We are a rail inspection contractor and build our own field equipment.
We need a trolley, towed behind our road-rail vehicle, that tests both rails of laid track by ultrasound.

1. Twelve a year, built to order, at no more than €40,000 each without transducers and flaw detector.
2. Track: 1,435, 1,520 and 1,676 mm gauge with their curves, cant up to 150 mm, and P65 rail (180 mm high, head 75 mm wide, 15 mm corner radius). It passes turnouts on 1,520 mm track at walking pace.
3. Testing at up to 40 km/h, with jolts of 3 g at joints.
4. Each rail gets two sets of six beams that look opposite ways: 0° at 4 MHz; three at 70° and one at 37° along the rail and one at 50° across it, all at 2 MHz. Each set is pressed on the rail with 100 to 200 N.
5. From the vehicle, the operator moves each rail's sensors 12 mm either way across the rail, leans them 4° either way, and raises them 25 mm clear.
6. It must not shunt track circuits.
7. A distance pulse for every millimetre or finer.
8. The vehicle gives 24 V DC, air at up to 6 bar, and water at 2 bar (with antifreeze in frost). Lines unplug at the trolley. If supply or air fails, the wheels stay on the rails.
9. Our drawbar and our detector tray each take four M8 screws on 100 x 108 mm. The detector, 60 kg, sometimes rides on the trolley.
10. For the van: at most 1,250 mm long, 2,100 mm wide on 1,520 mm track, 480 mm above the rail, and 210 kg bare. One strap hook of 10 mm wire holds it.
11. Rain, dust and spray, -15 to +40 °C.
12. We have a general machine and fabrication shop with a paint line. Local firms cast, forge, mould, print, extrude, cut gears, wind springs, heat-treat and plate.

**Design reasoning**

**What the track asks**

At 40 km/h (11.1 m/s) a 220 mm wheel turns at 965 rpm. Summing the assemblies gives 51 (centre) + 2 x 25 (sides) + 4 x 11 (wheels) + 2 x 24 (carriers) = 193 kg, against a first working figure of 170 kg. I size with 193 kg, plus 60 kg of detector. On 150 mm of cant the laden trolley pulls downhill with about 253 x 9.81 x 150/1,600 = 233 N. Coned treads and friction raise that to an estimated 296 N.

**Decisions**

1. **Three gauges: two side frames slide on a centre frame.** A rigid frame narrow enough for turnouts, with flanges 1,440 mm back to back, would wander 21.5 mm each way on 1,520 mm track. That is more than the 12 mm by which the sensors are adjusted either way. So each side frame carries two wheels and one rail's sensors, and its flanges stay against its rail. Each side moves 60 mm in and 90 mm out, which covers 1,400 to 1,700 mm.

2. **The slide: four 25 mm hardened shafts.** Without the drawbar's plate and the tube added for it, the centre frame puts 47 x 9.81/4 = 115 N on each. Those two add 17 N to each shaft at the towing end, and the detector, whose plate lies 66 mm off the middle, up to 170 N: 302 N in all. At the widest gauge the wheel contact is 404 mm from the clamp: 122 N·m, or 80 MPa, and 239 MPa at 3 g. A 20 mm shaft would see 466 MPa. Each shaft runs in two bought housings, 104 mm apart, with one load-plate ball bushing each. In a tandem housing the bushings would stand 60 mm apart, and at 3 g the worse one would carry 906 x (144/60 + 0.5) + 368 x 84/60 = 3,142 N, over its 2,790 N. Both housings are screwed down with a shaft through them, so that they line up.

3. **Holding the gauge: air, not a spring.** A spring that starts at 305 N and stays below the estimated 560 N at which a flange climbs may gain only 1.7 N/mm over 150 mm. It would need about 330 mm of deflection, and couldn't draw the wheels in. A 32 mm cylinder a side gives 305 N at 3.8 bar for running and 480 N at 6 bar for setting. The far one is locked to centre the frame, and the near one follows the gauge.

4. **Lost air: rod locks and buffers.** A spring-applied lock of 600 N grips each rod unless a port has air. A locked rod would jam on narrowing track, so each pushes through a spring of 5.43 N/mm. Its preload, 58 x 5.43 = 315 N, leaves it on its stop on level track. It yields 20 mm a side at up to 423 N.

5. **Insulated wheels that still guide.** A plastic flange would wear against the rail, so the tyre is hardened 42CrMo4 with a 70° flange. A phenolic laminate body separates it from the aluminium hub. The tyre is 0.1 mm tight. The laminate shrinks away by 0.0016 mm a kelvin, so 0.04 mm is left at -15 °C.

6. **Coupling sound at speed: fluid-filled rolling probes.** A sliding shoe under 150 N with a friction of only 0.1 would turn 167 W into heat and wear. A 176 mm polyurethane tyre rolls instead, round a fixed axle that carries six transducers. Each rail has two probes, the second reversed. Water jets stand at both ends of each carrier.

7. **Pressure on the rail: weight and springs.** The carrier rests on its lift nut and can ride up 10 mm against two springs. With about 19 kg of carrier, each probe gets (186 + 85)/2 = 135 N at the bottom of the ride and (186 + 138)/2 = 162 N at the top.

8. **Three adjustments, each able to hold still.** Lift and shift use stainless profile rails and self-locking Tr8 x 2 screws. The tilt pivots lie 42 mm above the rail, so 5° moves the contact by under 4 mm.

| Axis | Needs | Drive gives |
|---|---|---|
| Gauge | 296 N (estimate) | 305 N running |
| Lift, -10 to +30 mm | 186 N | 400 N at 10 mm/s |
| Shift, ±15 mm | 650 N, the tilt cylinder's reaction | 650 N at 5 mm/s, 890 N at rest |
| Tilt, ±5° | 324 N x 0.5 x 42 mm = 7 N·m of scrub | 650 N x 314 mm = 204 N·m |

The tilt cylinder stands on the side frame, so the shift screw has to take its whole thrust.

9. **Low, light and cheap at twelve a year.** Frames are welded from 50 and 60 mm square S235 tube with 2 mm walls. Castings would need patterns for a dozen sets. Carriers are mostly 6061 aluminium. Tilt cylinders lie flat, and all drives sit inboard of the covers, which keeps height and width down. Guides, cylinders, motors and connectors are bought.

10. **Distance.** One wheel drives a 360-line encoder through 100:25 teeth: 5,760 counts in 691 mm, or 0.12 mm each.

**Making**

- Tube, angle and flat bar: sawn. Plates, pads and wheel lugs: laser cut. After welding, the pads and seats that align the guides are machined in place, so weld distortion is cut away. Then powder coat, with these faces masked.
- Wheel tyres: turned from forged rings, tread hardened, seat ground. Bodies: turned from laminate with the plies square to the axle.
- Hubs, axles, hub caps and bushes: turned. Carrier plates and blocks: milled and anodised.
- Covers and yokes: laser cut and folded. Springs: coiled from stainless wire.
- Probe tyres: moulded on a collapsible core, because the bore is smaller than the cavity. This is the one mould worth buying, for 48 tyres a year.
- Transducer holders: printed in PA12, with the seats reamed.

**Lines**

- A connector plate under each centre beam takes 24 V and bus, two probe cables, two sensor plugs, two air hoses and two water hoses.
- Cables hang in loops between the frames, to follow the gauge.
- A sealed box under each side beam holds that side's motor drivers.
- With no hood over the carriers, the lift and shift motors are IP65, their home switches IP67, and their screws run in bellows and closed caps.

**Assembly and service**

1. Weld, machine and coat the three frames.
2. Build the wheels and bolt their axles to the lugs.
3. Build each probe on its axle, fill it, and bleed it with the axle upright.
4. Assemble each carrier, lower it into its bay, and tighten its rail seats last, where the slide has put them.
5. Fit tilt drives, covers and boxes.
6. Clamp the shafts, slide the sides on, and fit the stop washers and gauge cylinders.
7. Run the cables and hoses, set the trolley on track, and calibrate.

With the trolley off the track, a probe comes out downwards after its cable plug and four clamp screws.

**Check against the brief**

- Volume and cost: the choice of welded tube, bought guides and printed holders serves the price; not costed. Quotes have to be set against the €40,000 before release.
- Gauges: met, 1,400 to 1,700 mm.
- Cant: to be tested. 305 N against an estimated 296 N is a thin margin, which 253 x 305/296 - 253 = 8 kg of added weight would use up. Before release the 296 N must be worked out with the cylinder's seal friction, and pressure and preload raised if it grows. With the far rail low, the far rod also holds the centre frame and detector, 111 x 9.81 x 150/1,600 = 102 N, so its buffer gives way by up to (305 + 102 - 315)/5.43 = 17 mm.
- Turnouts: to be tested. With each side drawn in 21.5 mm and locked, the flanges stand 1,440 mm back to back. There are no guide blades, so it goes slowly, probes up.
- 40 km/h: missed until springs keep all four wheels loaded; to be tested only after that.
- 3 g: to be tested. The ball bushings are the weak spot: with the detector aboard, the worse one carries 3 x 302 N x (144/104 + 0.5) = 1,707 N. The side frame's 25 kg, centred about 84 mm inboard of the rail contact, adds some 3 x 25 x 9.81/2 x 84/104 = 297 N, which makes 2,004 N of its 2,790 N.
- Beams: all 24 provided; angles to be calibrated. They drift with the fluid's temperature: if its sound slows by 6%, from 1,660 to 1,560 m/s, the 70° beams are lost. The drift from -15 to +40 °C is still to be worked out, and the fluid's mix or the transducers' lean changed if a beam is lost; the thermometers are read only to calibrate.
- Probe force: 135 to 162 N by calculation, standing still; to be tested. A 3 g jolt on the carrier is worth 19 x 9.81 x 3/2 = 280 N a probe, so its bounce at joints must be worked out first, and the carrier lightened or damped if contact is lost.
- Adjustment: met on unsprung wheels, ±15 mm, ±5° and 29 mm clear, or 27 mm when leaned right over. The clearance has to be checked again once the wheels are sprung.
- Track circuits: insulated by design; resistance to be tested.
- Distance: met, 0.12 mm.
- Supplies: met; each side takes 24 V at 3 A, air at 3.8 to 6 bar and water at 2 bar, and every line ends at a connector.
- Failed supply or air: rod locks, self-locking screws and tilt brakes hold; to be tested.
- Drawbar and detector: met for both at once. Each has its own tapped plate on two cross tubes, for on a single plate tray and drawbar would have to share the screws. The drawbar's plate lies 335 mm nearer the towing end. Even a 3 g pull of the laden trolley, 253 x 9.81 x 3 = 7,446 N, bends its two tubes with only 7,446 x 826/8/5,660 = 136 MPa, and S235 yields at 235 MPa.
- Length: met, 1,132 mm.
- Width: met, 1,811 mm, and about 1,860 mm with both carriers shifted and tilted outward.
- Height: met, 430 mm at the bracket pins.
- Mass: 193 kg by sum, without the change below; to be weighed.
- Strap hook: met by a tab with a 12 mm eye, at the end away from the drawbar, as far as size goes. Its weld to a 2 mm tube wall has yet to be calculated for the strap's pull.
- Weather and temperature: to be tested, once two gaps are closed. The distance encoder's gears run open in their wheel, which has threads for a guard but no guard yet, and the tilt cylinders need a stated IP rating.

The wheels have no springs. On twisted track the unloaded wheel rides up its flange until the frame loads it again. I had accepted that for a simpler, lighter frame, but at 40 km/h such a wheel can leave the rail.

**To be changed next**

The model that follows doesn't have this change yet. It holds up the release, for it alters a welded frame. If it adds 8 kg or more, the running thrust and the buffers' preload must rise for the cant.

Spring the wheels on the side frames, so that all four stay loaded. Travel and rate have to be worked out from the worst twist, with the cylinder's thrust on the lightest wheel, and the carriers' lift and ride from how far the frame then sinks.

A guard over the distance encoder's gears is to be added too, on the threads that its wheel has for one.

design.py (build123d, millimetres) builds the pieces and their assembly, and ends with product, the parts list, where each made piece names the folder of its shop programs. Its other words: bodies: what moves as one, the first standing still; joins: how the copies of a body hold; joints: a tree, each at 0 in the pose drawn; stops: copies that meet at the end of a range; loops: pins that close a linkage; couples: gears, screws, belts and cables; springs: their two ends; cables: drawn only; order: each copy with the way it comes from, and how far; show: about six seconds of the product at work; stands: false if it is held, hung or bolted down; mounted: what a wall, door or bench holds; carries: the load of its use; yearly: how many are made in a year; spec: the ratings, loads, sizes and flows of such a product; drives: what moves each axis; tools: tool points with their payload. Part 1 of 4:

FILE: design.py
"""Towed ultrasonic rail testing trolley, short build: centre frame, two sliding side frames, four wheel probes."""
import math
from functools import cache

from build123d import *


# Heights are above the rail top. On a side frame, v runs outward from the middle of its rail.
X, Y, Z = Vector(1, 0, 0), Vector(0, 1, 0), Vector(0, 0, 1)
BOTH = (-1, 1)
SIDES = {"near": -1, "far": 1}

# ---- Metric screws: pitch, clearance hole, cap head, hexagon key, nut across flats
# Grade 8.8 or better; every thread without a lock nut is set with medium threadlocker.
PITCH = {3: 0.5, 4: 0.7, 5: 0.8, 6: 1, 8: 1.25, 10: 1.5, 12: 1.75}
CLEAR = {3: 3.4, 4: 4.5, 5: 5.5, 6: 6.6, 8: 9, 10: 10.5, 12: 12.5}
HEAD = {3: 5.5, 4: 7, 5: 8.5, 6: 10, 8: 13, 10: 16, 12: 18}
KEY = {3: 2.5, 4: 3, 5: 4, 6: 5, 8: 6, 10: 8, 12: 10}
FLATS = {8: 13, 10: 16, 12: 18, 20: 30}
FINE = 1.5  # pitch of the wheel axle, gland and panel socket threads
WASHER_T, THIN_WASHER_T = 1.6, 1
PRESS = 0.02  # by which a bore is smaller than the bearing or dowel in it
VENT_D = 5  # in the underside of each closed tube
CAP_SCREWS = {"Shaft cap screw": (6, 25), "Housing screw": (6, 50), "Rail screw": (4, 20), "Seat screw": (6, 35), "Tyre screw": (5, 16),
              "Carrier screw": (4, 12), "Gear screw": (3, 12), "Encoder screw": (3, 10), "Holder screw": (5, 12), "Ring screw": (4, 12),
              "Side bar screw": (5, 20), "Bridge screw": (4, 12), "Clamp screw": (5, 30), "Upright screw": (6, 25), "Nut screw": (3, 16),
              "Lift bracket screw": (6, 35), "Bar screw": (6, 25), "Shift motor screw": (5, 16), "Guide block screw": (4, 16),
              "Lift motor screw": (5, 16), "Shelf screw": (6, 25), "Ledge screw": (6, 16), "Yoke screw": (4, 12),
              "Support screw": (6, 40), "Eye lug screw": (5, 16), "Cover screw": (6, 20), "Eye screw": (10, 35), "Board screw": (3, 6),
              "Hanger screw": (6, 20), "Row screw": (8, 16), "Pivot bolt": (12, 90)}
BUTTON_SCREWS = {"Stop screw": (6, 16), "Stop plate screw": (6, 16), "Box screw": (5, 10), "Lid screw": (3, 10)}

# ---- Track: P65 rail, GOST R 51685
GAUGE, RAIL_H, RAIL_HEAD, RAIL_FOOT, RAIL_WEB, RAIL_CORNER, RAIL_L = 1520, 180, 75, 150, 18, 15, 1600
RAIL_Y = (GAUGE + RAIL_HEAD) / 2
BACK_TO_BACK = 1440  # of the wheelsets for which its frogs and check rails are laid

# ---- Travel of the axes
GAUGE_IN, GAUGE_OUT = 60, 90  # each side: 1400 to 1700, for tracks of 1435 with their turnouts, and of 1676 with their curves
BUFFER = 20  # by which each side can give way to a narrowing track while its cylinder is locked
LIFT_DOWN, LIFT_UP = 10, 30  # at 0 the tyres just touch; in work the nut is right down, and they are 5 lower, on a flat 60 long
FLOAT = 10
SHIFT, TILT, RUN = 15, 5, 260

# ---- Centre frame
FRAME_Z, WALL, TUBE_R, CAP_T = 250, 2, 4, 4
CENTRE_TUBE, CENTRE_L, CENTRE_W = 50, 950, 926
CENTRE_TOP = FRAME_Z + CENTRE_TUBE
END_TUBE_X = (CENTRE_L - CENTRE_TUBE) / 2
MIDDLE_X, BEAM_HOLE_X = (-106, 16, 114, 352), 230
SHAFT_X, SHAFT_Z, SHAFT_D, SHAFT_L, SHAFT_Y = 420, 345, 25, 444, 370
STOP_D, STOP_T = 33, 4
BLOCK_PAD = (92, 100, 6)
BLOCK_W, BLOCK_L, BLOCK_CAP_H, BLOCK_GAP, BLOCK_SCREWS = 68, 90, 20, 0.5, (48, 52)
BLOCK_Z = CENTRE_TOP + BLOCK_PAD[2]
HITCH, HITCH_HOLES, HITCH_X = (140, 150, 8), (100, 108), (66, 401)  # for the detector, and for the drawbar
TAB, TAB_HOLE_D, TAB_HOLE = (52, 34, 6), 12, 33
ROW_PAD, ROW_PITCH, ROW_Y = (40, 210, 10), 64, 200  # the pad ends short of the tilt motor's tail
BOLTED = (150, 90, 6)
CYLINDER_X = (MIDDLE_X[0] + MIDDLE_X[1]) / 2
HANGER_X, HANGER_PITCH, HANGER_W, HANGER_T = 27, 36, 50, 12
HANGER_NOSE, HANGER_KNEE, HANGER_SHOULDER, HANGER_REACH = 15, 36, 30, 100
BOLTED_Z = CENTRE_TOP + ROW_PAD[2]
PANEL, PANEL_Y = (116, 56, 6), 405  # connector plate under the towing end of each centre beam
SOCKET_PITCH, SOCKET_Z, COUPLING_PITCH, COUPLING_Z = 30, 212, 22, 238
PANEL_Z, PANEL_FACE = FRAME_Z - PANEL[1] / 2, END_TUBE_X + PANEL[2] / 2
FEED_Y, *COUPLING_Y = [k * COUPLING_PITCH for k in range(-2, 3)]
SOCKET_Y = [COUPLING_Y[0] + k * SOCKET_PITCH for k in range(3)]  # the supply, then the two probes
SOCKET_THREAD, SUPPLY_D = 16, 12  # the supply has the M12 shell of IEC 61076-2-101, which takes no probe plug
FEED_THREAD, FEED_L, SENSOR_PLUG_THREAD, SENSOR_PLUG_L = 12, 14, 8, 30  # M8 sensor connector of IEC 61076-2-104

# ---- Gauge cylinder under the centre frame
# 32 bore. A spring locks its rod unless one of its ports has 2 bar, so a lost hose or a flat tank can't let the wheels drop in.
CYLINDER_Z, BORE_D, BARREL_W, ROD_D, PISTON_L, CYLINDER_CAP, CYLINDER_EYE = 210, 32, 45, 12, 20, 30, 22
LOCK_L, CYLINDER_NOSE, CYLINDER_NOSE_D, CYLINDER_PIN = 70, 10, 30, 12
ROD_THREAD, ROD_PITCH, ROD_THREAD_L, ROD_NUT_T, ROD_TAP_L = 10, 1.25, 22, 5, 13  # rod end of ISO 15552
BARREL_START = CYLINDER_EYE + CYLINDER_CAP
BARREL_END = BARREL_START + GAUGE_IN + GAUGE_OUT + PISTON_L
LOCK_END = BARREL_END + CYLINDER_CAP + LOCK_L
CYLINDER_PORTS = (BARREL_START - CYLINDER_CAP / 2, BARREL_END + CYLINDER_CAP / 2, LOCK_END - LOCK_L / 2)  # out, in, and the lock's release
AIR_THREAD, AIR_PITCH, TEE_H, TEE_L, HOSE_D = 9.7, 0.907, 9, 18, 6  # G1/8 ports
SLOT_W, SLOT_SWITCH_L, GAUGE_SWITCH_AT = 4, 26, BARREL_START + GAUGE_IN + PISTON_L / 2  # the switch is slid to suit the track
CYLINDER_Y = ROW_Y - HANGER_REACH

# ---- Side frame
TUBE, DECK_IN_X, DECK_OUT_X, DECK_V, BEAM_V, MIDDLE_V = 60, 280, 562, 105, -225, -115
DECK_TOP = FRAME_Z + TUBE
BEAM_FACE = BEAM_V + TUBE / 2
DECK_X = (DECK_IN_X + DECK_OUT_X) / 2
LUG_W, LUG_T, LUG_TOP, LUG_TIP, LUG_HOLE = 96, 12, 304, 30, 26
LUG_TIP_W, LUG_WAIST, LUG_V = 44, 30, MIDDLE_V + TUBE / 2
HOUSING_PAD = (84, 54, 8)
HOUSING_V, HOUSING_L, HOUSING_W, HOUSING_FOOT, HOUSING_SHOULDER, HOUSING_H = (-220, -116), 70, 76, 80, 43, 53
HOUSING_SCREWS = (59, 40)
HOUSING_Z = DECK_TOP + HOUSING_PAD[2]
BUSH_D, BUSH_L, WIPER_T = 40, 58, 3
BUSH_CLIP_D, BUSH_CLIP_T, BUSH_CLIP_LAND = 42.5, 1.75, 1.2  # DIN 472, 40 x 1.75
POST_X, POST_W, POST_H, POST_REACH, POST_T, POST_V, POST_PIN_V = -54, 60, 80, 60, 8, -200, -243
POST_PIN_D, POST_PIN_H = 16, 40

# ---- Buffer between each gauge cylinder and its side frame
# The running thrust leaves it on its stop. Its spring gives way from 315 N to 423 N, below the thrust at which a flange climbs.
BUFFER_OD, BUFFER_WIRE, BUFFER_COILS, BUFFER_FREE, BUFFER_L = 38, 4, 10.5, 143, 85
COLLAR_OD, COLLAR_T, SPIGOT_D, SPIGOT_L = BUFFER_OD + 2, 3, BUFFER_OD - 2 * BUFFER_WIRE - 0.5, 3  # the spring's seat at each end
BUFFER_ROD_D, STEM_D, STEM_PLAY, STEM_THREAD, STEM_THREAD_L, STEM_WASHER = 18, 12, 0.2, 8, 14, (8.4, 24, 2)
TOMMY_D, TOMMY_Z = 5, 35  # a pin through this hole holds the buffer rod while the rod nut is tightened
ROD_LUG_W, ROD_LUG_T, ROD_LUG_HOLE = COLLAR_OD, 8, 16
STEM_END = BUFFER_L + COLLAR_T + ROD_LUG_T  # from the spring's inner end to the lug's outer face
BUFFER_AT = RAIL_Y + BEAM_FACE - STEM_END - CYLINDER_Y  # from the cylinder's pivot to the spring's inner end
ROD_SHOULDER = BUFFER_AT - COLLAR_T - ROD_NUT_T - 1

# ---- Running wheel, about its axle; z is v
# Its body of phenolic laminate insulates the tyre from the hub, so the trolley doesn't shunt the track circuits.
# In work the worse wheel has 169 N on 330 N, 0.51. Unloaded by a twist, it rides up its flange only until the frame loads it again.
WHEEL_X, WHEEL_R, TREAD_SLOPE, FLANGE_R, FLANGE_ANGLE, ROOT_R = SHAFT_X, 110, 0.1, 141, 70, 15.2
WHEEL_FACE, RIM_T, SEAT_R, DISH_R, RIM_BACK, LIP_T, FLANGE_BACK = 65, 6, 97, 84, -36, 6, -56
HUB_R, HUB_FACE, HUB_BACK, WEB, DISH_FILLET = 47, 51, -66, (8, 20), 5
HUB_D, HUB_FLANGE_D, HUB_FLANGE_T, BODY_PRESS = 84, 90, 5, 0.08
TYRE_PRESS = 0.1  # the laminate shrinks from the steel by 0.0016 a kelvin, so the tyre is tight down to -40 C
BACK_DISH_R, INSERT_THREAD, INSERT_L = 80, 8, 10  # the tyre's lip is clamped onto steel inserts
BODY_BACK = HUB_BACK + HUB_FLANGE_T
TURNOUT_IN = RAIL_Y + FLANGE_BACK - BACK_TO_BACK / 2  # each side is drawn in so far, and locked, to pass a turnout
TYRE_SCREW_R, CAP_D, CAP_SCREW_R, HUB_CAP_T = 90, 88, 38, 4
BEARING_D, BEARING_OD, BEARING_W, BEARING_V, BEARING_FLOAT = 30, 62, 16, (-63, 10), 0.5  # 6206
BEARING_SEAT_R, JOURNAL_R = (BEARING_OD - PRESS) / 2, BEARING_D / 2 - 0.01  # M7 and g6: the outer ring turns under the load
SHOULDER_R, HUB_MOUTH_R = BEARING_OD / 2 - 3, BEARING_OD / 2 + 0.1
CIRCLIP_D, CIRCLIP_T, CIRCLIP_LUG = 65, 2, 7.3  # DIN 472, 62 x 2
AXLE_THREAD, AXLE_END, COLLAR_D, RELIEF_W, RELIEF_DEPTH = 25, -100, 38, 3, 1.2
LOCKNUT_D, LOCKNUT_T, AXLE_WASHER_D, AXLE_WASHER_T = 38, 7, 48, 3  # KM5
AXLE_FLANGE_D, AXLE_FLANGE_T, AXLE_DOWEL, AXLE_DOWEL_R = 54, 6, (4, 16), 22  # the dowel clocks the axle in its lug
AXLE_NUT_V = BEARING_V[1] + BEARING_W + AXLE_WASHER_T

# ---- Distance encoder in the near left wheel: 4 turns and 5760 counts for each 690 mm
BOWL_V, CARRIER_D, CARRIER_T, CARRIER_SCREW_R, CARRIER_BOSS, CARRIER_BORE = -28, 104, 5, 44, 74, 40
ENCODER_HUB_D, ENCODER_FLANGE_D = 98, 110
MODULE, GEAR_TEETH, PINION_TEETH, BACKLASH, GEAR_V, GEAR_W, GEAR_BORE, GEAR_SCREW_R = 0.8, 100, 25, 0.06, -6, 6, 50, 32
ARM_V, ARM_T, ARM_HUB_D, ARM_W, ARM_ANGLE, ARM_AXLE_D, ARM_AXLE_END, AXLE_BORE = 8, 6, 54, 34, -56, 20, 36, 12
ENCODER_D, ENCODER_L, ENCODER_BASE_D, ENCODER_BASE_L, ENCODER_SHAFT, ENCODER_SCREW_R, PINION_HUB = 23, 34, 32, 18, 6, 12, 17
GEAR_CENTRES = MODULE * (GEAR_TEETH + PINION_TEETH) / 2
GUARD_SCREW_R = 91

# ---- Carrier
PLATE_T = 12
CRADLE_X, CRADLE_V, CRADLE_Z, CRADLE_H = 236, 78, 68, 54
CRADLE_SCREW_Z, CRADLE_SCREW_V = (80, 111), 46
CRADLE_TOP = CRADLE_Z + CRADLE_H
PROBE_X, PROBE_Z = 128, 87
CLAMP_W, CLAMP_SCREW_X, CLAMP_GAP = 51, 19.5, 0.4
BRIDGE, BRIDGE_SCREW_X = (72, 2 * CRADLE_V, 4), 28.5
NOZZLE_X, NOZZLE_Z, NOZZLE_THREAD, NOZZLE_L, NOZZLE_NECK, NOZZLE_MOUTH, NOZZLE_NUT_T = 212, 84, 10, 26, 7, 21, 5
JET_D, JET_REACH, JET_ANGLE = 2, 20, 35  # the jet meets the middle of the rail head
PIVOT_Z, PIVOT_D, PIVOT_THREAD, PIVOT_FLATS, PIVOT_BUSH_D, PIVOT_FLANGE_T = 42, 10, 8, 14, 14, 1.5
STUD_V, STUD_Z = 26, 295
UPRIGHT_TOP, UPRIGHT_W, UPRIGHT_STEP, UPRIGHT_SCREW_Z = 365, 40, 150, (259, 313)
KEEL_W, KEEL_TIP_W, EAR_V, EAR_H = 84, 28, -8, 44  # the upright's keel takes the pivot, and its ear the curved slot
END_X, END_V, END_TOP, END_BOTTOM, END_FOOT_W, END_BEVELS = 260, (-65, 40), 314, 27, 36, (40, 14)
COVER_L, COVER_Z, COVER_H, COVER_D, COVER_T, COVER_R = 496, 261, 126, 82, 4, 5
COVER_SCREW_X, COVER_SCREW_Z = 220, (276, 341)
CLEAT_W, CLEAT_T, CLEAT_Z, CLEAT_BEVEL = 33, 16, 247, 13
COVER_TOP = COVER_Z + COVER_H

# ---- Tilt drive
TILT_X, TILT_Z, TRUNNION_V, EYE_V = 51, 356, -227, 50
ACTUATOR_W, ACTUATOR_BACK, ACTUATOR_FRONT, ACTUATOR_ROD, ACTUATOR_STROKE, SLOT_X = 55, -40, 179, 20, 100, 8.5
TILT_MOTOR_W, TILT_MOTOR_L, MOTOR_PLUGS = 57, 148, (-160, -108)
YOKE_W, YOKE_L, YOKE_T, YOKE_R, YOKE_LEG, YOKE_SCREW_V = 79, 50, 5, 5, 52, 15
TRUNNION_D, TRUNNION_SPIGOT, TRUNNION_BUSH_D = 16, 12, 20
SUPPORT_X, SUPPORT_W, SUPPORT_L, SUPPORT_H, SUPPORT_PITCH = 54.5, 20, 55, 36, 38
EYE_D, EYE_W, EYE_L, BALL_D, BALL_W, EYE_NUT_T = 28, 10.5, 43, 19, 14, 5  # ISO 8139, M10 x 1.25
EYE_LUG_L, EYE_LUG_H, EYE_LUG_SCREW_X, EYE_LUG_SCREW_V = 44, 42, 10, (34, 56)
EYE_LUG_W = TILT_X - BALL_W / 2
EYE_DOWEL, EYE_DOWEL_HOLE, EYE_DOWEL_X, EYE_DOWEL_PITCH = (5, 12), 5.1, 34, 32  # flush with the cover; they take the thrust
TILT_SWITCH_Y = 62  # in the slot under the cylinder

# ---- Cross slide behind the cover, for shift and lift
GUIDE_W, GUIDE_L, GUIDE_PITCH, GUIDE_H, GUIDE_Z = 15, 102, 60, 28, 280  # HGR15 rail
CARRIAGE_W, CARRIAGE_L, CARRIAGE_GAP, CARRIAGE_SCREWS = 34, 61, 4.3, 26  # HGH15CA block
SHIFT_GUIDE_V, LIFT_GUIDE_V, STOP_PLATE_T = -137.5, -50, 5
SEAT_H, SEAT_T, SEAT_LIP, SEAT_PITCH, SEAT_HOLE_D = 25, 18.5, 2.5, 36, 8  # its wide holes let a seat follow the slide by 1 each way
SEAT_END = SHIFT_GUIDE_V + CARRIAGE_L / 2 + SHIFT
SEAT_X, SEAT_V = END_X + SEAT_T / 2, SEAT_END - GUIDE_L / 2
SEAT_LEDGE = (DECK_IN_X - END_X, 80, 13)
LIFT_BLOCK_Z = 272
LIFT_RAIL_Z = LIFT_BLOCK_Z - (LIFT_UP - LIFT_DOWN) / 2
CHEEK_X, CHEEK_H, CHEEK_NECK_V, FINGER_T = END_X - GUIDE_H - PLATE_T, 60, -72, 10
BAR_T, LIFT_BAR_V, LIFT_BAR_Z, LIFT_BAR_H, BAR_SCREW_PITCH = 20, -18, 248, 30, 16
SHIFT_BAR_V, SHIFT_BAR_H, SHIFT_BAR_PITCH, SHIM_T = -107, CHEEK_H, 48, 1  # the shims are picked so that the cheeks meet the lift blocks
SHIFT_BAR_X, SHIFT_BAR_TOP = CHEEK_X - SHIM_T, GUIDE_Z + SHIFT_BAR_H / 2
LIFT_X, LIFT_SCREW_V, SHIFT_X, SHIFT_Z, SHIFT_BRACKET_V = -62, -62, 22, GUIDE_Z, -152
BRACKET_W, BRACKET_H, BRACKET_FOOT, BRACKET_AXIS, BRACKET_TOP, BRACKET_SCREW = 44, 30, 10, SHIFT_Z - FRAME_Z, 32, (13, 22)
SHELF_W, SHELF_T, SHELF_SCREW_X = 60, 12, 16
SHELF_Z, SHELF_NOTCH = SHIFT_BAR_TOP - SHELF_T, SHELF_W + 0.4
LEDGE_V, LEDGE_T = (-250, SHIFT_BRACKET_V + PLATE_T), 8
LIFT_BRACKET_W, LIFT_BRACKET_Z, LIFT_BRACKET_BACK, LIFT_BRACKET_PITCH, LIFT_BRACKET_HOLE = 104, 254, 16, 26, 24
NUT_PLATE_T, NUT_PLATE_V, NUT_PLATE_TAIL = 10, 13, 30
SPRING_X, SPRING_OD, SPRING_WIRE, SPRING_COILS, SPRING_FREE, SPRING_L = 42, 15, 1.6, 9, 52, 36
POST_D, POST_GUIDE_D, POST_THREAD, POST_FLATS, POST_HEAD_T = 8, 10.8, 6, 17, 5
STEPPER_W, STEPPER_L, STEPPER_SCREWS, STEPPER_EAR_T, STEPPER_PILOT = 56.4, 66, 47.14, 5, 38.1  # NEMA 23
STEPPER_SEAT = STEPPER_PILOT + 0.1
LEAD_D, LEAD, LEAD_L, NUT_D, NUT_L, NUT_FLANGE_D, NUT_FLANGE_T, NUT_SCREWS = 8, 2, 72, 10, 25, 22, 4, 16  # Tr8 x 2
# Each screw runs in grease: in a bellows from its motor to its nut, and in a closed cap beyond the nut
BELLOWS_BORE, BELLOWS_D, BELLOWS_WALL, BELLOWS_FOLDS, BELLOWS_COLLAR = 12, 22, 0.7, 8, 4
BELLOWS_L = {"Lift bellows": 53, "Shift bellows": 41}  # as fitted; both are 70 when free
SCREW_CAP_D, SCREW_CAP_BORE, SCREW_CAP_L, SCREW_CAP_DEPTH, SCREW_CAP_T = 10.2, 8.5, 36, 33.5, 3
SENSOR_D, SENSOR_L, SENSOR_GAP, SENSOR_NUT_T, SENSOR_HOLE = 8, 30, 1, 4, (0, 24.5)  # the gap is set by the thread, and locked
SENSOR_Z = LIFT_BRACKET_Z + LIFT_UP - 4  # the nut plate's edge passes it 4 before the upper stop
LIFT_SWITCH_V, SHIFT_SWITCH_V = LIFT_SCREW_V - NUT_PLATE_TAIL - SENSOR_GAP, SHIFT_BAR_V - BAR_T / 2 - SHIFT - SENSOR_GAP

# ---- Wheel probe, about its axle; z is v
PROBE_R, PROBE_W, PROBE_WALL, SIDEWALL_R = 88, 95, 2, 25
BEAD_R, BEAD_W, BEAD_H, BEAD_GROOVE_R, SQUEEZE = 52.5, 3.5, 6, 59, 0.2  # bead and wall are both squeezed by a fifth
PROBE_AXLE_D, PROBE_AXLE_END, PROBE_BORE, POTTING_V = 25, 86, 12, 36
KEY_Y, KEY_CORNER = 10, 4  # a flat on one end of the axle sets the beams' angle, and which way they look
PROBE_HUB_R, PROBE_HUB_BACK, PROBE_HUB_FACE, PROBE_BOSS_R = 61.5, 35, 49, 24
RING_R, RING_FACE, RING_CONE_R, RING_TOP, RING_BORE_R, RING_SCREW_R = 61, 55, 41, 62, 17, 46
VALVE_R, VALVE_ANGLE, VALVE_THREAD_L, VALVE_ROOM = 45, 120, 4, 12
PROBE_BEARING_OD, PROBE_BEARING_W, PROBE_BEARING_V = 37, 7, 47  # 6805
PROBE_JOURNAL_R = PROBE_AXLE_D / 2 + 0.003  # k5
SEAL_D, SEAL_OD, SEAL_W = 28, 38, 7
BEAD_V = PROBE_W / 2 - PROBE_WALL
BEAD_FLOOR, RING_LIP = BEAD_V + (1 - SQUEEZE) * BEAD_H, BEAD_V + (1 - SQUEEZE) * PROBE_WALL
BLEED_D, BLEED_V = 2, BEAD_V - 2  # the valve's channel opens next to the side wall, where the last air gathers
PROBE_BOSS_V = PROBE_BEARING_V + PROBE_BEARING_W
HOLDER_V, HOLDER_FLAT, HOLDER_ROOF, HOLDER_JAW, HOLDER_SCREW_V, HOLDER_WASHER = 22, 11.5, 6, 10, 12, (5.3, 15, 1.2)
LEAD_HOLE_V, LEAD_HOLE_D, LEAD_WAY = -28, 8, ((0, 13), (-22, -17))
CRYSTAL_D, CRYSTAL_L, CRYSTAL_PLAY, CRYSTAL_PAD, CRYSTAL_PITCH = 12, 12, 0.1, 9, 14
FLUID_SPEED, SHEAR_SPEED = 1660, 3230  # m/s of sound in water with 40 % glycol, and of shear waves in the rail
LEAN = {beam: round(math.degrees(math.asin(math.sin(math.radians(beam)) * FLUID_SPEED / SHEAR_SPEED)), 1) for beam in (37, 50, 70)}
# Seats in the fluid: lean along the rail, lean across it, fluid path and place across
# The 0 degree path is 54 in work; over 51, the repeat of the surface echo comes after the echo from the rail's foot.
SEATS = {"70": [(LEAN[70], 0, 104, k * CRYSTAL_PITCH) for k in (-1, 0, 1)], "37": [(-LEAN[37], 0, 121, 0)],
         "50": [(0, LEAN[50], 45, 0)], "0": [(0, 0, 60, 0)]}
THERMOMETER_D, THERMOMETER_L, THERMOMETER_AT = 4, 30, (31, 11.5)  # the beams' angles drift with the fluid's temperature
# A union nut holds the socket on each end of the axle, and a pin keeps it from turning, so its leads are never twisted
UNION_D, UNION_THREAD, UNION_PITCH, UNION_SKIRT, UNION_TOP, UNION_FLATS, UNION_NOSE = 28, 24, 1, 7.5, 4, 19, 6
UNION_RELIEF, UNION_ROOT = (PROBE_AXLE_END - UNION_SKIRT, PROBE_AXLE_END - UNION_SKIRT + 2), UNION_THREAD - 1.6
SOCKET_FLANGE_D, SOCKET_FLANGE_T, SOCKET_SEAT, SOCKET_SPIGOT_L, SOCKET_KEY_D, SOCKET_KEY_R = 22, 2.5, 14.5, 6, 2, 9.3
COUPLING_D, SOCKET_L, INSERT_D, INSERT_Z, PLUG_L = 16, 22, 14, 12, 52  # M16 x 1 on each barrel
PIN_D, PIN_L, PINS, PIN_INSERT_T = 1.5, 9, 5, 4
PIN_R, CONTACT_R = 3.6, 4.2

# ---- Saddles that hold cables and hoses, bonded on with structural acrylic
SADDLE_W, SADDLE_X, LOOP_X, BAR_SADDLE_X = 40, (-260, -140, 35, 260), 310, (8, 110)  # the junction box slides in between the last two

# ---- Junction box under each side beam
BOX, BOX_WALL, BOX_FLOOR, BOX_RIB, BOX_RIB_GAP, BOX_LEDGE, BOX_X, BOX_V = (184, 100, 30), 11, 3, 8, 13, (10, 6), 140, -231
STRIP, STRIP_X, BOX_SCREW_V = (20, 70, 8), 55, 25
LID_T, LID_EDGE, BOX_CORNER, GLAND_PITCH, GLAND_Z, GLAND_THREAD = 3, 3.7, 5.5, 22, 19, 12
CORD_D, GROOVE_W, GROOVE_DEPTH, GROOVE_LAND = 2, 2.6, 1.5, 1.4  # the lid seats on the rim, and squeezes the O-ring 25 %
GLAND_X = [k * GLAND_PITCH for k in range(-3, 4)]
GLANDS = [(x, -1) for x in GLAND_X] + [(GLAND_X[1], 1)]  # seven outboard, and the supply inboard
BOARD, BOARD_CORNER, TERMINAL_V, SUPPLY_V = (158, 70, 1.6), 3, 30, 2  # the supply's plug lies flat, 20 long, 17 from the wall
BOARD_HOLES = [(x, k * 22) for x in (-75, 0, 75) for k in BOTH]
BOX_TOP = FRAME_Z - STRIP[2]


# ======== Features
def at(x=0, y=0, z=0, up=Z, right=None):
    """A place whose z points along up."""
    return Location(Plane((x, y, z), x_dir=right or (Y if abs(up.X) > 0.9 else X), z_dir=up))


def polar(radius, angle):
    return radius * math.cos(math.radians(angle)), radius * math.sin(math.radians(angle))


def ring(radius, count, start=0):
    return [polar(radius, start + 360 * k / count) for k in range(count)]


def corners(across, along):
    return [(a * across / 2, b * along / 2) for a in BOTH for b in BOTH]


def mirrored(half):
    """A closed outline from its right half."""
    return half + [(-p[0], *p[1:]) for p in half[::-1] if p[0]]


def mirrored_in_z(half):
    """A turned profile from its upper half."""
    return half + [(p[0], -p[1], *p[2:]) for p in half[::-1]]


def outline(points, plane=Plane.XY):
    """A sketch through corners (x, y), or (x, y, radius) where they are rounded."""
    area = sum(a[0] * b[1] - a[1] * b[0] for a, b in zip(points, points[1:] + points[:1]))
    with BuildSketch(plane) as sketch:
        Polygon(*[p[:2] for p in points[::1 if area > 0 else -1]], align=None)
        for x, y, radius in (p for p in points if len(p) > 2):
            fillet(sketch.vertices().sort_by_distance((x, y, 0))[0], radius)
    return sketch.sketch


def turned(profile):
    """A body of revolution about z from corners (radius, z)."""
    return revolve(outline(profile, Plane.XZ), Axis.Z)


def sleeve(bore, outside, start, end, edge=0.3):
    """The profile of a ring with broken edges."""
    a, b = bore / 2, outside / 2
    return [(a, start + edge), (a + edge, start), (b - edge, start), (b, start + edge),
            (b, end - edge), (b - edge, end), (a + edge, end), (a, end - edge)]


def relief(thread, start):
    """The run-out groove between a thread and its shoulder, toward +z."""
    root = thread / 2 - RELIEF_DEPTH
    return [(root, start), (root, start + RELIEF_W)]


def boss(places, diameter, height, mode=Mode.ADD):
    with Locations(*places):
        Cylinder(diameter / 2, height, align=(Align.CENTER, Align.CENTER, Align.MIN), mode=mode)


def hexagon(place, flats, height, mode=Mode.ADD):
    with BuildSketch(Plane(place)) as sketch:
        RegularPolygon(flats / 2, 6, major_radius=False)
    extrude(sketch.sketch, height, mode=mode)


def brick(x, y, z, mode=Mode.ADD):
    """A block between two values on each axis."""
    with Locations((min(x), min(y), min(z))):
        Box(abs(x[1] - x[0]), abs(y[1] - y[0]), abs(z[1] - z[0]), align=Align.MIN, mode=mode)


def holes(places, diameter, depth):
    """Plain holes down from each place."""
    with Locations(*places):
        Cylinder(diameter / 2, depth, align=(Align.CENTER, Align.CENTER, Align.MAX), mode=Mode.SUBTRACT)


def tapped(places, size, depth):
    """Blind threads, with the tap drill three pitches deeper."""
    holes(places, size, depth)
    holes(places, size - PITCH[size], depth + 3 * PITCH[size])


def countersunk(places, size, depth):
    holes(places, CLEAR[size], depth)
    with Locations(*places):
        Cone(0, 1.12 * size, 1.12 * size, align=(Align.CENTER, Align.CENTER, Align.MAX), mode=Mode.SUBTRACT)


def on(z, points, up=Z):
    return [at(x, y, z, up) for x, y in points]


def plate(size, radius=2):
    """A flat rectangle that stands on z = 0."""
    with BuildSketch() as sketch:
        RectangleRounded(size[0], size[1], radius)
    extrude(sketch.sketch, size[2])


def gear_outline(teeth):
    """Involute spur teeth of 20 degrees."""
    pitch = MODULE * teeth / 2
    base, root, tip = pitch * math.cos(math.radians(20)), pitch - 1.25 * MODULE, pitch + MODULE
    involute = lambda r: math.tan(math.acos(min(base / r, 1))) - math.acos(min(base / r, 1))
    half = lambda r: math.degrees((math.pi * MODULE / 2 - BACKLASH) / (2 * pitch) + involute(pitch) - involute(r))
    with BuildLine() as tooth:
        for flank in BOTH:
            ThreePointArc(*[polar(r, flank * half(r)) for r in (root, pitch, tip)])
        Line(polar(tip, -half(tip)), polar(tip, half(tip)))
        Line(polar(root, half(root)), polar(root, 360 / teeth - half(root)))
    return Face(Wire([edge.rotate(Axis.Z, 360 * k / teeth) for k in range(teeth) for edge in tooth.edges()]))


# ======== Frames
def square_tube(size, length):
    """EN 10219 hollow section along x, with its vent."""
    with BuildPart() as part:
        with BuildSketch(Plane.YZ):
            RectangleRounded(size, size, TUBE_R)
            RectangleRounded(size - 2 * WALL, size - 2 * WALL, TUBE_R - WALL, mode=Mode.SUBTRACT)
        extrude(amount=length / 2, both=True)
        holes([at(length / 4, 0, -size / 2, -Z)], VENT_D, 2 * WALL)
    return part.part


def make_centre_beam():
    with BuildPart() as part:
        add(square_tube(CENTRE_TUBE, CENTRE_L))
        holes(on(CENTRE_TUBE / 2, [(k * BEAM_HOLE_X, 0) for k in BOTH]), VENT_D, 2 * WALL)
    return part.part


def make_cross_tube():
    return square_tube(CENTRE_TUBE, CENTRE_W - 2 * CENTRE_TUBE)


def make_side_beam():
    return square_tube(TUBE, 2 * DECK_OUT_X)


def make_deck_front():
    return square_tube(TUBE, DECK_OUT_X - DECK_IN_X)


def make_deck_side():
    return square_tube(TUBE, DECK_V - TUBE - BEAM_FACE)


def make_deck_middle():
    return square_tube(TUBE, DECK_OUT_X - DECK_IN_X - 2 * TUBE)


def make_centre_cap():
    with BuildPart() as part:
        plate((CENTRE_TUBE, CENTRE_TUBE, CAP_T), TUBE_R)
    return part.part


def make_deck_cap():
    with BuildPart() as part:
        plate((TUBE, TUBE, CAP_T), TUBE_R)
    return part.part


def make_block_pad():
    with BuildPart() as part:
        plate(BLOCK_PAD)
    return part.part


def make_shaft_block():
    """Lower half of the split shaft clamp; the shaft lies along y."""
    axis = SHAFT_Z - BLOCK_Z
    with BuildPart() as part:
        plate((BLOCK_W, BLOCK_L, axis - BLOCK_GAP), 1)
        holes([at(0, BLOCK_L / 2, axis, Y)], SHAFT_D, BLOCK_L)
        tapped(on(axis - BLOCK_GAP, corners(*BLOCK_SCREWS)), 6, 14)
    return part.part


def make_shaft_cap():
    with BuildPart() as part:
        plate((BLOCK_W, BLOCK_L, BLOCK_CAP_H), 1)
        holes([at(0, BLOCK_L / 2, -BLOCK_GAP, Y)], SHAFT_D, BLOCK_L)
        holes(on(BLOCK_CAP_H, corners(*BLOCK_SCREWS)), CLEAR[6], BLOCK_CAP_H)
        holes(on(BLOCK_CAP_H, corners(*BLOCK_SCREWS)), 11, 6)
    return part.part


def make_guide_shaft():
    """Cut from Cf53 bar that is sold induction hardened to 60 HRC, ground to h6 and chromed."""
    with BuildPart() as part:
        boss([at()], SHAFT_D, SHAFT_L)
        chamfer(part.edges().filter_by(GeomType.CIRCLE), 1)
        tapped([at(z=SHAFT_L), at(up=-Z)], 6, 14)
    return part.part


def make_stop_washer():
    with BuildPart() as part:
        boss([at()], STOP_D, STOP_T)
        chamfer(part.edges().filter_by(GeomType.CIRCLE), 0.4)
        holes([at(z=STOP_T)], CLEAR[6], STOP_T)
    return part.part


def make_hitch_plate():
    """Tapped for the drawbar or the flaw detector, for no nut reaches under it."""
    with BuildPart() as part:
        plate(HITCH)
        holes(on(HITCH[2], corners(*HITCH_HOLES)), 8, HITCH[2])
    return part.part


def make_tab():
    length, height, thick = TAB
    with BuildPart() as part:
        extrude(outline([(0, 0), (length - 5, 0), (length, 5), (length, height - 5), (length - 5, height), (0, height)]), thick / 2,
                both=True)
        holes([at(TAB_HOLE, height / 2, thick / 2)], TAB_HOLE_D, thick)
    return part.part


def make_row_pad():
    """The bolted plate of a gauge cylinder takes the middle two of its threads."""
    with BuildPart() as part:
        plate(ROW_PAD)
        holes(on(ROW_PAD[2], [(0, (k - 1.5) * ROW_PITCH) for k in range(4)]), 8, ROW_PAD[2])
    return part.part


ROW_SCREWS, HANGER_SCREWS = corners(MIDDLE_X[1] - MIDDLE_X[0], ROW_PITCH), corners(2 * HANGER_X, HANGER_PITCH)


def make_bolted_plate():
    with BuildPart() as part:
        plate(BOLTED)
        holes(on(BOLTED[2], ROW_SCREWS), CLEAR[8], BOLTED[2])
        holes(on(BOLTED[2], HANGER_SCREWS), CLEAR[6], BOLTED[2])
    return part.part


def make_hanger():
    """Carries the rear pivot of a gauge cylinder, and is cranked over its barrel"""
    top, nose = BOLTED_Z - CYLINDER_Z, HANGER_NOSE
    front, back = HANGER_REACH + HANGER_W / 2, HANGER_REACH - HANGER_W / 2
    with BuildPart() as part:
        extrude(outline([(-nose, -nose, 8), (nose, -nose, 8), (nose, HANGER_KNEE, 8), (front, top - HANGER_SHOULDER, 10), (front, top),
                         (back, top), (back, top - 8, 4), (-nose, HANGER_KNEE + HANGER_SHOULDER, 15)]), HANGER_T / 2, both=True)
        holes([at(z=HANGER_T / 2)], CLEAR[CYLINDER_PIN], HANGER_T)
        tapped([at(HANGER_REACH + k * HANGER_PITCH / 2, top, 0, Y) for k in BOTH], 6, 14)
    return part.part


def make_connector_plate():
    """Sockets for supply, probes and two sensors, and couplings for air and water"""
    with BuildPart() as part:
        plate(PANEL)
        holes(on(PANEL[2], [(x, SOCKET_Z - PANEL_Z) for x in SOCKET_Y]), SOCKET_THREAD, PANEL[2])
        holes(on(PANEL[2], [(x, COUPLING_Z - PANEL_Z) for x in COUPLING_Y]), NOZZLE_THREAD, PANEL[2])
        holes(on(PANEL[2], [(FEED_Y, z - PANEL_Z) for z in (COUPLING_Z, SOCKET_Z)]), FEED_THREAD, PANEL[2])
    return part.part


def make_wheel_lug():
    top = LUG_TOP - WHEEL_R
    with BuildPart() as part:
        extrude(outline(mirrored([(LUG_TIP_W / 2, -LUG_TIP, 4), (LUG_W / 2, LUG_WAIST, 30), (LUG_W / 2, top, 2)])), LUG_T)
        holes([at(z=LUG_T)], LUG_HOLE, LUG_T)
        holes([at(0, AXLE_DOWEL_R, LUG_T)], AXLE_DOWEL[0] + 0.2, LUG_T)
    return part.part


def make_housing_pad():
    with BuildPart() as part:
        plate(HOUSING_PAD)
        holes(on(HOUSING_PAD[2], corners(*HOUSING_SCREWS)), 6, HOUSING_PAD[2])
    return part.part


def make_rod_lug():
    """Angle section under the side beam, lying on the leg that is welded on; the other leg takes the buffer"""
    with BuildPart() as part:
        brick((-ROD_LUG_W / 2, ROD_LUG_W / 2), (0, ROD_LUG_T), (0, TUBE))
        brick((-ROD_LUG_W / 2, ROD_LUG_W / 2), (0, TUBE), (0, ROD_LUG_T))
        holes([at(0, 0, FRAME_Z - CYLINDER_Z, -Y)], ROD_LUG_HOLE, ROD_LUG_T)
    return part.part


def spring_seat(bore):
    """From the back of a flange, over the face at z = 0 that the buffer spring bears on, to the bore of the spigot that centres it."""
    r, spigot = COLLAR_OD / 2, SPIGOT_D / 2
    return [(r - 0.4, -COLLAR_T), (r, 0.4 - COLLAR_T), (r, 0), (spigot, 0), (spigot, SPIGOT_L - 0.5), (spigot - 0.5, SPIGOT_L),
            (bore / 2 + 0.5, SPIGOT_L), (bore / 2, SPIGOT_L - 0.5)]


def make_buffer_collar():
    """Clamped on the piston rod's thread, between its nut and the buffer rod"""
    bore = CLEAR[ROD_THREAD]
    with BuildPart() as part:
        turned([(bore / 2, -COLLAR_T), *spring_seat(bore)])
    return part.part


def make_buffer_bush():
    """Pressed into the rod lug. It guides the buffer rod, whose shoulder stops on it"""
    bore, r, end = STEM_D + STEM_PLAY, ROD_LUG_HOLE / 2 + 0.03, 0.5 - COLLAR_T - ROD_LUG_T
    with BuildPart() as part:
        turned([(bore / 2, end), (r - 0.4, end), (r, end + 0.8), (r, -COLLAR_T), *spring_seat(bore)])
    return part.part


def make_buffer_rod():
    """Screwed onto the piston rod. Behind the lug, a washer on its stem takes the spring's preload and draws the side in"""
    r, stem, thread = BUFFER_ROD_D / 2, STEM_D / 2, STEM_THREAD / 2
    shoulder, end = BUFFER_L - SPIGOT_L - BUFFER, STEM_END + STEM_THREAD_L
    with BuildPart() as part:
        turned([(0, SPIGOT_L), (r - 0.4, SPIGOT_L), (r, SPIGOT_L + 0.4), (r, shoulder - 0.4), (r - 0.4, shoulder), (stem, shoulder),
                (stem, STEM_END - 0.4), (stem - 0.4, STEM_END), (thread - 0.9, STEM_END), (thread - 0.9, STEM_END + STEM_WASHER[2]),
                (thread, STEM_END + STEM_WASHER[2]), (thread, end - 0.9), (thread - 0.9, end), (0, end)])
        holes([at(z=SPIGOT_L, up=-Z)], ROD_THREAD, ROD_TAP_L)
        holes([at(z=SPIGOT_L, up=-Z)], ROD_THREAD - ROD_PITCH, ROD_TAP_L + 3 * ROD_PITCH)
        holes([at(r, 0, TOMMY_Z, X)], TOMMY_D, BUFFER_ROD_D)
    return part.part


def make_buffer_spring():
    with BuildPart() as part:
        boss([at()], BUFFER_OD, BUFFER_L)
        holes([at(z=BUFFER_L)], BUFFER_OD - 2 * BUFFER_WIRE, BUFFER_L)
    return part.part


def make_upright_bracket():
    """Angle section, lying on the flange that points inboard."""
    with BuildPart() as part:
        brick((-POST_W / 2, POST_W / 2), (0, POST_T), (0, POST_H))
        brick((-POST_W / 2, POST_W / 2), (0, POST_REACH), (0, POST_T))
        holes([at(0, POST_V - POST_PIN_V, POST_T)], CLEAR[12], POST_T)
    return part.part


def make_bracket_pin():
    r, end = POST_PIN_D / 2, -POST_T - 12
    with BuildPart() as part:
        turned([(0, end), (4.8, end), (6, end + 1.2), (6, -RELIEF_W), *relief(12, -RELIEF_W), (r, 0), (r, POST_PIN_H - 3),
                (r + 1, POST_PIN_H - 3), (r + 1, POST_PIN_H - 0.5), (r + 0.5, POST_PIN_H), (0, POST_PIN_H)])
    return part.part


RISER_H = TILT_Z - SUPPORT_H / 2 - DECK_TOP


def make_riser():
    with BuildPart() as part:
        Box(SUPPORT_W, SUPPORT_L, RISER_H, align=(Align.CENTER, Align.CENTER, Align.MIN))
        tapped(on(RISER_H, [(0, k * SUPPORT_PITCH / 2) for k in BOTH]), 6, 13)
    return part.part


def make_seat_ledge():
    """Welded to the side of the bay; a rail seat is screwed onto it"""
    with BuildPart() as part:
        Box(*SEAT_LEDGE, align=(Align.MIN, Align.CENTER, Align.MAX))
        holes(on(0, [(SEAT_T / 2, k * SEAT_PITCH / 2) for k in BOTH]), 6, SEAT_LEDGE[2])
    return part.part


def make_rail_seat():
    """A shift rail lies in its groove. It is tightened last, where the slide has put it"""
    half = GUIDE_L / 2
    with BuildPart() as part:
        brick((-half, half), (-SEAT_H / 2, SEAT_H / 2), (-SEAT_T, SEAT_LIP))
        brick((-half, half), (-GUIDE_W / 2 - 0.05, GUIDE_W / 2 + 0.05), (0, SEAT_LIP), Mode.SUBTRACT)
        tapped(on(0, [(k * GUIDE_PITCH / 2, 0) for k in BOTH]), 4, 12)
        tapped([at(half, 0, -SEAT_T / 2, X)], 6, 13)
        holes([at(k * SEAT_PITCH / 2, SEAT_H / 2, -SEAT_T / 2, Y) for k in BOTH], SEAT_HOLE_D, SEAT_H)
    return part.part


def make_stop_plate():
    """Ends the outward shift"""
    with BuildPart() as part:
        extrude(outline(mirrored([(SEAT_H / 2, -SEAT_T / 2), (SEAT_H / 2, SEAT_T / 2 + 20, 2)])), STOP_PLATE_T)
        holes([at(z=STOP_PLATE_T)], CLEAR[6], STOP_PLATE_T)
    return part.part


LEDGE_SCREWS = [(k * BRACKET_SCREW[0], LEDGE_V[1] - BRACKET_SCREW[1]) for k in BOTH]


def make_ledge():
    """Carries the shift nut under the side beam"""
    with BuildPart() as part:
        extrude(outline(mirrored([(BRACKET_W / 2, LEDGE_V[0], 2), (BRACKET_W / 2, LEDGE_V[1], 2)])), LEDGE_T)
        holes(on(LEDGE_T, LEDGE_SCREWS), CLEAR[6], LEDGE_T)
    return part.part


def make_box_strip():
    """Carries the junction box"""
    with BuildPart() as part:
        plate(STRIP)
        holes(on(STRIP[2], [(0, k * BOX_SCREW_V) for k in BOTH]), 5, STRIP[2])
    return part.part


# ======== Running wheels
CONE = math.degrees(math.atan(TREAD_SLOPE))
CONTACT_V = RAIL_CORNER - RAIL_HEAD / 2 - RAIL_CORNER * math.sin(math.radians(CONE))


def tread_radius(v):
    return WHEEL_R - TREAD_SLOPE * (v - CONTACT_V)


def make_wheel_tyre():
    """Coned 1 in 10; the root of the flange follows the gauge corner of the rail."""
    root_v = CONTACT_V - ROOT_R * math.tan(math.radians(FLANGE_ANGLE - CONE) / 2) * math.cos(math.radians(CONE))
    tip_v = root_v - (FLANGE_R - tread_radius(root_v)) / math.tan(math.radians(FLANGE_ANGLE))
    face, lip = WHEEL_FACE - RIM_T, RIM_BACK - LIP_T
    with BuildPart() as part:
        turned([(SEAT_R + 1, face), (tread_radius(face), face), (tread_radius(root_v), root_v, ROOT_R), (FLANGE_R, tip_v, 4),
                (FLANGE_R, FLANGE_BACK, 3), (FLANGE_R - 10, FLANGE_BACK), (SEAT_R + 3, lip), (DISH_R + 1, lip), (DISH_R, lip + 1),
                (DISH_R, RIM_BACK), (SEAT_R, RIM_BACK, 0.8), (SEAT_R, face - 1)])
        holes(on(lip, ring(TYRE_SCREW_R, 6), -Z), CLEAR[5], LIP_T)
    return part.part

def rim_profile():
    """From the back of a wheel body, over the seat of the tyre, to its outer face."""
    seat, face = SEAT_R + TYRE_PRESS / 2, WHEEL_FACE - RIM_T
    return [(seat - 1, RIM_BACK), (seat, RIM_BACK + 1), (seat, face), (tread_radius(face), face), (tread_radius(face), WHEEL_FACE, 2),
            (DISH_R + 2, WHEEL_FACE), (DISH_R, WHEEL_FACE - 2)]


def make_wheel_body():
    """Pressed onto its hub, and held between the hub's flange and the cap."""
    bore = (HUB_D - BODY_PRESS) / 2
    with BuildPart() as part:
        turned([(bore, BODY_BACK + 1), (bore + 1, BODY_BACK), (HUB_R, BODY_BACK), (HUB_R, WEB[0], DISH_FILLET),
                (BACK_DISH_R, WEB[0], DISH_FILLET), (BACK_DISH_R, RIM_BACK), *rim_profile(), (DISH_R, WEB[1], DISH_FILLET),
                (HUB_R, WEB[1], DISH_FILLET), (HUB_R, HUB_FACE), (bore, HUB_FACE)])
        tapped(on(RIM_BACK, ring(TYRE_SCREW_R, 6), -Z), INSERT_THREAD, INSERT_L + 2)
    return part.part


def make_encoder_wheel_body():
    """Dished to its back, which leaves the encoder room inside the tread. The gear carrier holds it on its hub."""
    bore = (ENCODER_HUB_D - BODY_PRESS) / 2
    with BuildPart() as part:
        turned([(bore, BODY_BACK + 1), (bore + 1, BODY_BACK), (ENCODER_FLANGE_D / 2 + 3, BODY_BACK), (DISH_R - 3, RIM_BACK), *rim_profile(),
                (DISH_R, BOWL_V, 20), (bore, BOWL_V)])
        tapped(on(RIM_BACK, ring(TYRE_SCREW_R, 6), -Z), INSERT_THREAD, INSERT_L + 2)
        tapped(on(WHEEL_FACE, ring(GUARD_SCREW_R, 6, 30)), 4, 6)
    return part.part


def hub_outside(diameter, flange_d, face):
    """From the back of a hub, round its flange, to its face."""
    r, flange = diameter / 2, flange_d / 2
    return [(flange - 1, HUB_BACK), (flange, HUB_BACK + 1), (flange, BODY_BACK), (r, BODY_BACK), (r, face - 1), (r - 0.5, face)]


CIRCLIP_V = BEARING_V[1] + BEARING_W
CIRCLIP_END = CIRCLIP_V + CIRCLIP_T + 0.15


def make_wheel_hub():
    """Each bearing goes in from its own end: the outer one between a shoulder and the circlip, the inner one short of its shoulder."""
    seat, floor = BEARING_SEAT_R, BEARING_V[0] + BEARING_W + BEARING_FLOAT
    with BuildPart() as part:
        turned([*hub_outside(HUB_D, HUB_FLANGE_D, HUB_FACE), (HUB_MOUTH_R + 1, HUB_FACE), (HUB_MOUTH_R, HUB_FACE - 1),
                (HUB_MOUTH_R, CIRCLIP_END + 2), (seat, CIRCLIP_END + 1), (seat, CIRCLIP_END), (CIRCLIP_D / 2, CIRCLIP_END),
                (CIRCLIP_D / 2, CIRCLIP_V), (seat, CIRCLIP_V), (seat, BEARING_V[1]), (SHOULDER_R, BEARING_V[1]), (SHOULDER_R, floor),
                (seat, floor), (seat, HUB_BACK + 1), (seat + 1, HUB_BACK)])
        tapped(on(HUB_FACE, ring(CAP_SCREW_R, 3)), 4, 10)
    return part.part


def make_encoder_hub():
    """Its two bearings lie side by side"""
    seat = BEARING_SEAT_R
    with BuildPart() as part:
        turned([*hub_outside(ENCODER_HUB_D, ENCODER_FLANGE_D, BOWL_V), (seat + 1, BOWL_V), (seat, BOWL_V - 1), (seat, BEARING_V[0]),
                (SHOULDER_R, BEARING_V[0]), (SHOULDER_R, HUB_BACK)])
        tapped(on(BOWL_V, ring(CARRIER_SCREW_R, 6, 30)), 4, 9)
    return part.part


def axle_root(bore):
    """The end of a stub axle that sits in the lug, up to the first bearing."""
    r, seat, face = AXLE_THREAD / 2, LUG_HOLE / 2 - 0.02, LUG_V + LUG_T
    return [(bore / 2, AXLE_END), (r - 1.2, AXLE_END), (r, AXLE_END + 1.2), (r, LUG_V - 2), *relief(AXLE_THREAD, LUG_V - 2),
            (seat - 0.8, LUG_V + 1), (seat, LUG_V + 1.8), (seat, face), (AXLE_FLANGE_D / 2, face),
            (AXLE_FLANGE_D / 2, face + AXLE_FLANGE_T),
            (COLLAR_D / 2, face + AXLE_FLANGE_T), (COLLAR_D / 2, BEARING_V[0]), (JOURNAL_R, BEARING_V[0])]


DOWEL_SEAT = at(0, AXLE_DOWEL_R, LUG_V + LUG_T + AXLE_FLANGE_T)


def threaded_end(thread, shoulder, end, bore):
    r = thread / 2
    return [*relief(thread, shoulder), (r, shoulder + RELIEF_W), (r, end - 1.2), (r - 1.2, end), (bore / 2, end)]


def make_stub_axle():
    r, shoulder = JOURNAL_R, BEARING_V[1] + BEARING_W - 0.5
    with BuildPart() as part:
        turned([*axle_root(0), (r, shoulder - 1), (r - 0.5, shoulder), *threaded_end(AXLE_THREAD, shoulder, AXLE_NUT_V + LOCKNUT_T + 3, 0)])
        holes([DOWEL_SEAT], AXLE_DOWEL[0] - PRESS, AXLE_FLANGE_T)
    return part.part


ENCODER_BEARING_END = BEARING_V[0] + 2 * BEARING_W


def make_encoder_axle():
    """Bored through for the encoder's lead."""
    r, shoulder, stem = JOURNAL_R, ENCODER_BEARING_END - 0.5, ARM_AXLE_D / 2 - 0.02
    with BuildPart() as part:
        turned([*axle_root(AXLE_BORE), (r, shoulder - 1), (r - 0.5, shoulder), (stem, shoulder), (stem, ARM_V + ARM_T - 2),
                *threaded_end(ARM_AXLE_D, ARM_V + ARM_T - 2, ARM_AXLE_END, AXLE_BORE)])
        holes([DOWEL_SEAT], AXLE_DOWEL[0] - PRESS, AXLE_FLANGE_T)
    return part.part


def make_bearing_spacer():
    """Between the inner rings"""
    with BuildPart() as part:
        turned(sleeve(BEARING_D + 0.2, COLLAR_D - 2, 0, BEARING_V[1] - BEARING_V[0] - BEARING_W))
    return part.part


def make_axle_washer():
    with BuildPart() as part:
        turned(sleeve(AXLE_THREAD + 0.5, AXLE_WASHER_D, 0, AXLE_WASHER_T))
    return part.part


def make_bearing_washer():
    """Bears on the inner ring alone"""
    with BuildPart() as part:
        turned(sleeve(AXLE_THREAD + 0.5, COLLAR_D, 0, AXLE_WASHER_T))
    return part.part


def make_hub_cap():
    r, pilot = CAP_D / 2, HUB_MOUTH_R - 0.05
    with BuildPart() as part:
        turned([(0, -3), (pilot - 0.5, -3), (pilot, -2.5), (pilot, 0), (r, 0), (r, HUB_CAP_T - 0.5), (r - 0.5, HUB_CAP_T), (0, HUB_CAP_T)])
        countersunk(on(HUB_CAP_T, ring(CAP_SCREW_R, 3)), 4, HUB_CAP_T)
    return part.part


def make_gear_carrier():
    """Its spigot holds the bearings of the encoder wheel in."""
    pilot, flange, seat = BEARING_OD / 2 - 0.03, BOWL_V + CARRIER_T, GEAR_BORE / 2 - 0.02
    with BuildPart() as part:
        turned([(pilot - 3.5, ENCODER_BEARING_END), (pilot - 0.5, ENCODER_BEARING_END), (pilot, ENCODER_BEARING_END + 0.5), (pilot, BOWL_V),
                (CARRIER_D / 2, BOWL_V), (CARRIER_D / 2, flange - 0.5), (CARRIER_D / 2 - 0.5, flange), (CARRIER_BOSS / 2, flange),
                (CARRIER_BOSS / 2, GEAR_V), (seat, GEAR_V), (seat, GEAR_V + 3.5), (seat - 0.5, GEAR_V + 4), (CARRIER_BORE / 2, GEAR_V + 4),
                (CARRIER_BORE / 2, BOWL_V), (pilot - 3.5, BOWL_V)])
        holes(on(flange, ring(CARRIER_SCREW_R, 6, 30)), CLEAR[4], CARRIER_T)
        tapped(on(GEAR_V, ring(GEAR_SCREW_R, 4, 45)), 3, 8)
    return part.part


def make_ring_gear():
    with BuildPart() as part:
        extrude(gear_outline(GEAR_TEETH), GEAR_W, dir=Z)
        holes([at(z=GEAR_W)], GEAR_BORE, GEAR_W)
        holes(on(GEAR_W, ring(GEAR_SCREW_R, 4, 45)), CLEAR[3], GEAR_W)
    return part.part


PINION_L = ARM_V - GEAR_V - 0.5
PINION_SCREW_Z = PINION_L - 4


def make_pinion():
    with BuildPart() as part:
        extrude(gear_outline(PINION_TEETH), GEAR_W, dir=Z)
        boss([at()], PINION_HUB, PINION_L)
        holes([at(z=PINION_L)], ENCODER_SHAFT, PINION_L)
        holes([at(PINION_HUB / 2, 0, PINION_SCREW_Z, X)], 3, PINION_HUB / 2)
    return part.part


def make_arm_sleeve():
    with BuildPart() as part:
        turned(sleeve(ARM_AXLE_D + 0.1, COLLAR_D - 2, 0, ARM_V - ENCODER_BEARING_END))
    return part.part


ENCODER_SCREWS = [(GEAR_CENTRES, k * ENCODER_SCREW_R) for k in BOTH]


def make_encoder_arm():
    with BuildPart() as part:
        with BuildSketch() as shape:
            Circle(ARM_HUB_D / 2)
            add(outline([(0, -ARM_W / 2), (GEAR_CENTRES + 8, -ARM_W / 2, 3), (GEAR_CENTRES + 16, -8, 3), (GEAR_CENTRES + 16, 8, 3),
                         (GEAR_CENTRES + 8, ARM_W / 2, 3), (0, ARM_W / 2)]))
            fillet(shape.vertices().filter_by(lambda p: 10 < p.X < ARM_HUB_D / 2), 8)
        extrude(amount=ARM_T)
        holes([at(z=ARM_T)], ARM_AXLE_D + 0.05, ARM_T)
        holes([at(GEAR_CENTRES, 0, ARM_T)], 12, ARM_T)
        holes(on(ARM_T, ENCODER_SCREWS), CLEAR[3], ARM_T)
    return part.part


# ======== Carrier
CRADLE_SCREW_X = CRADLE_X - PLATE_T / 2
BAR_V = CRADLE_V - PLATE_T / 2
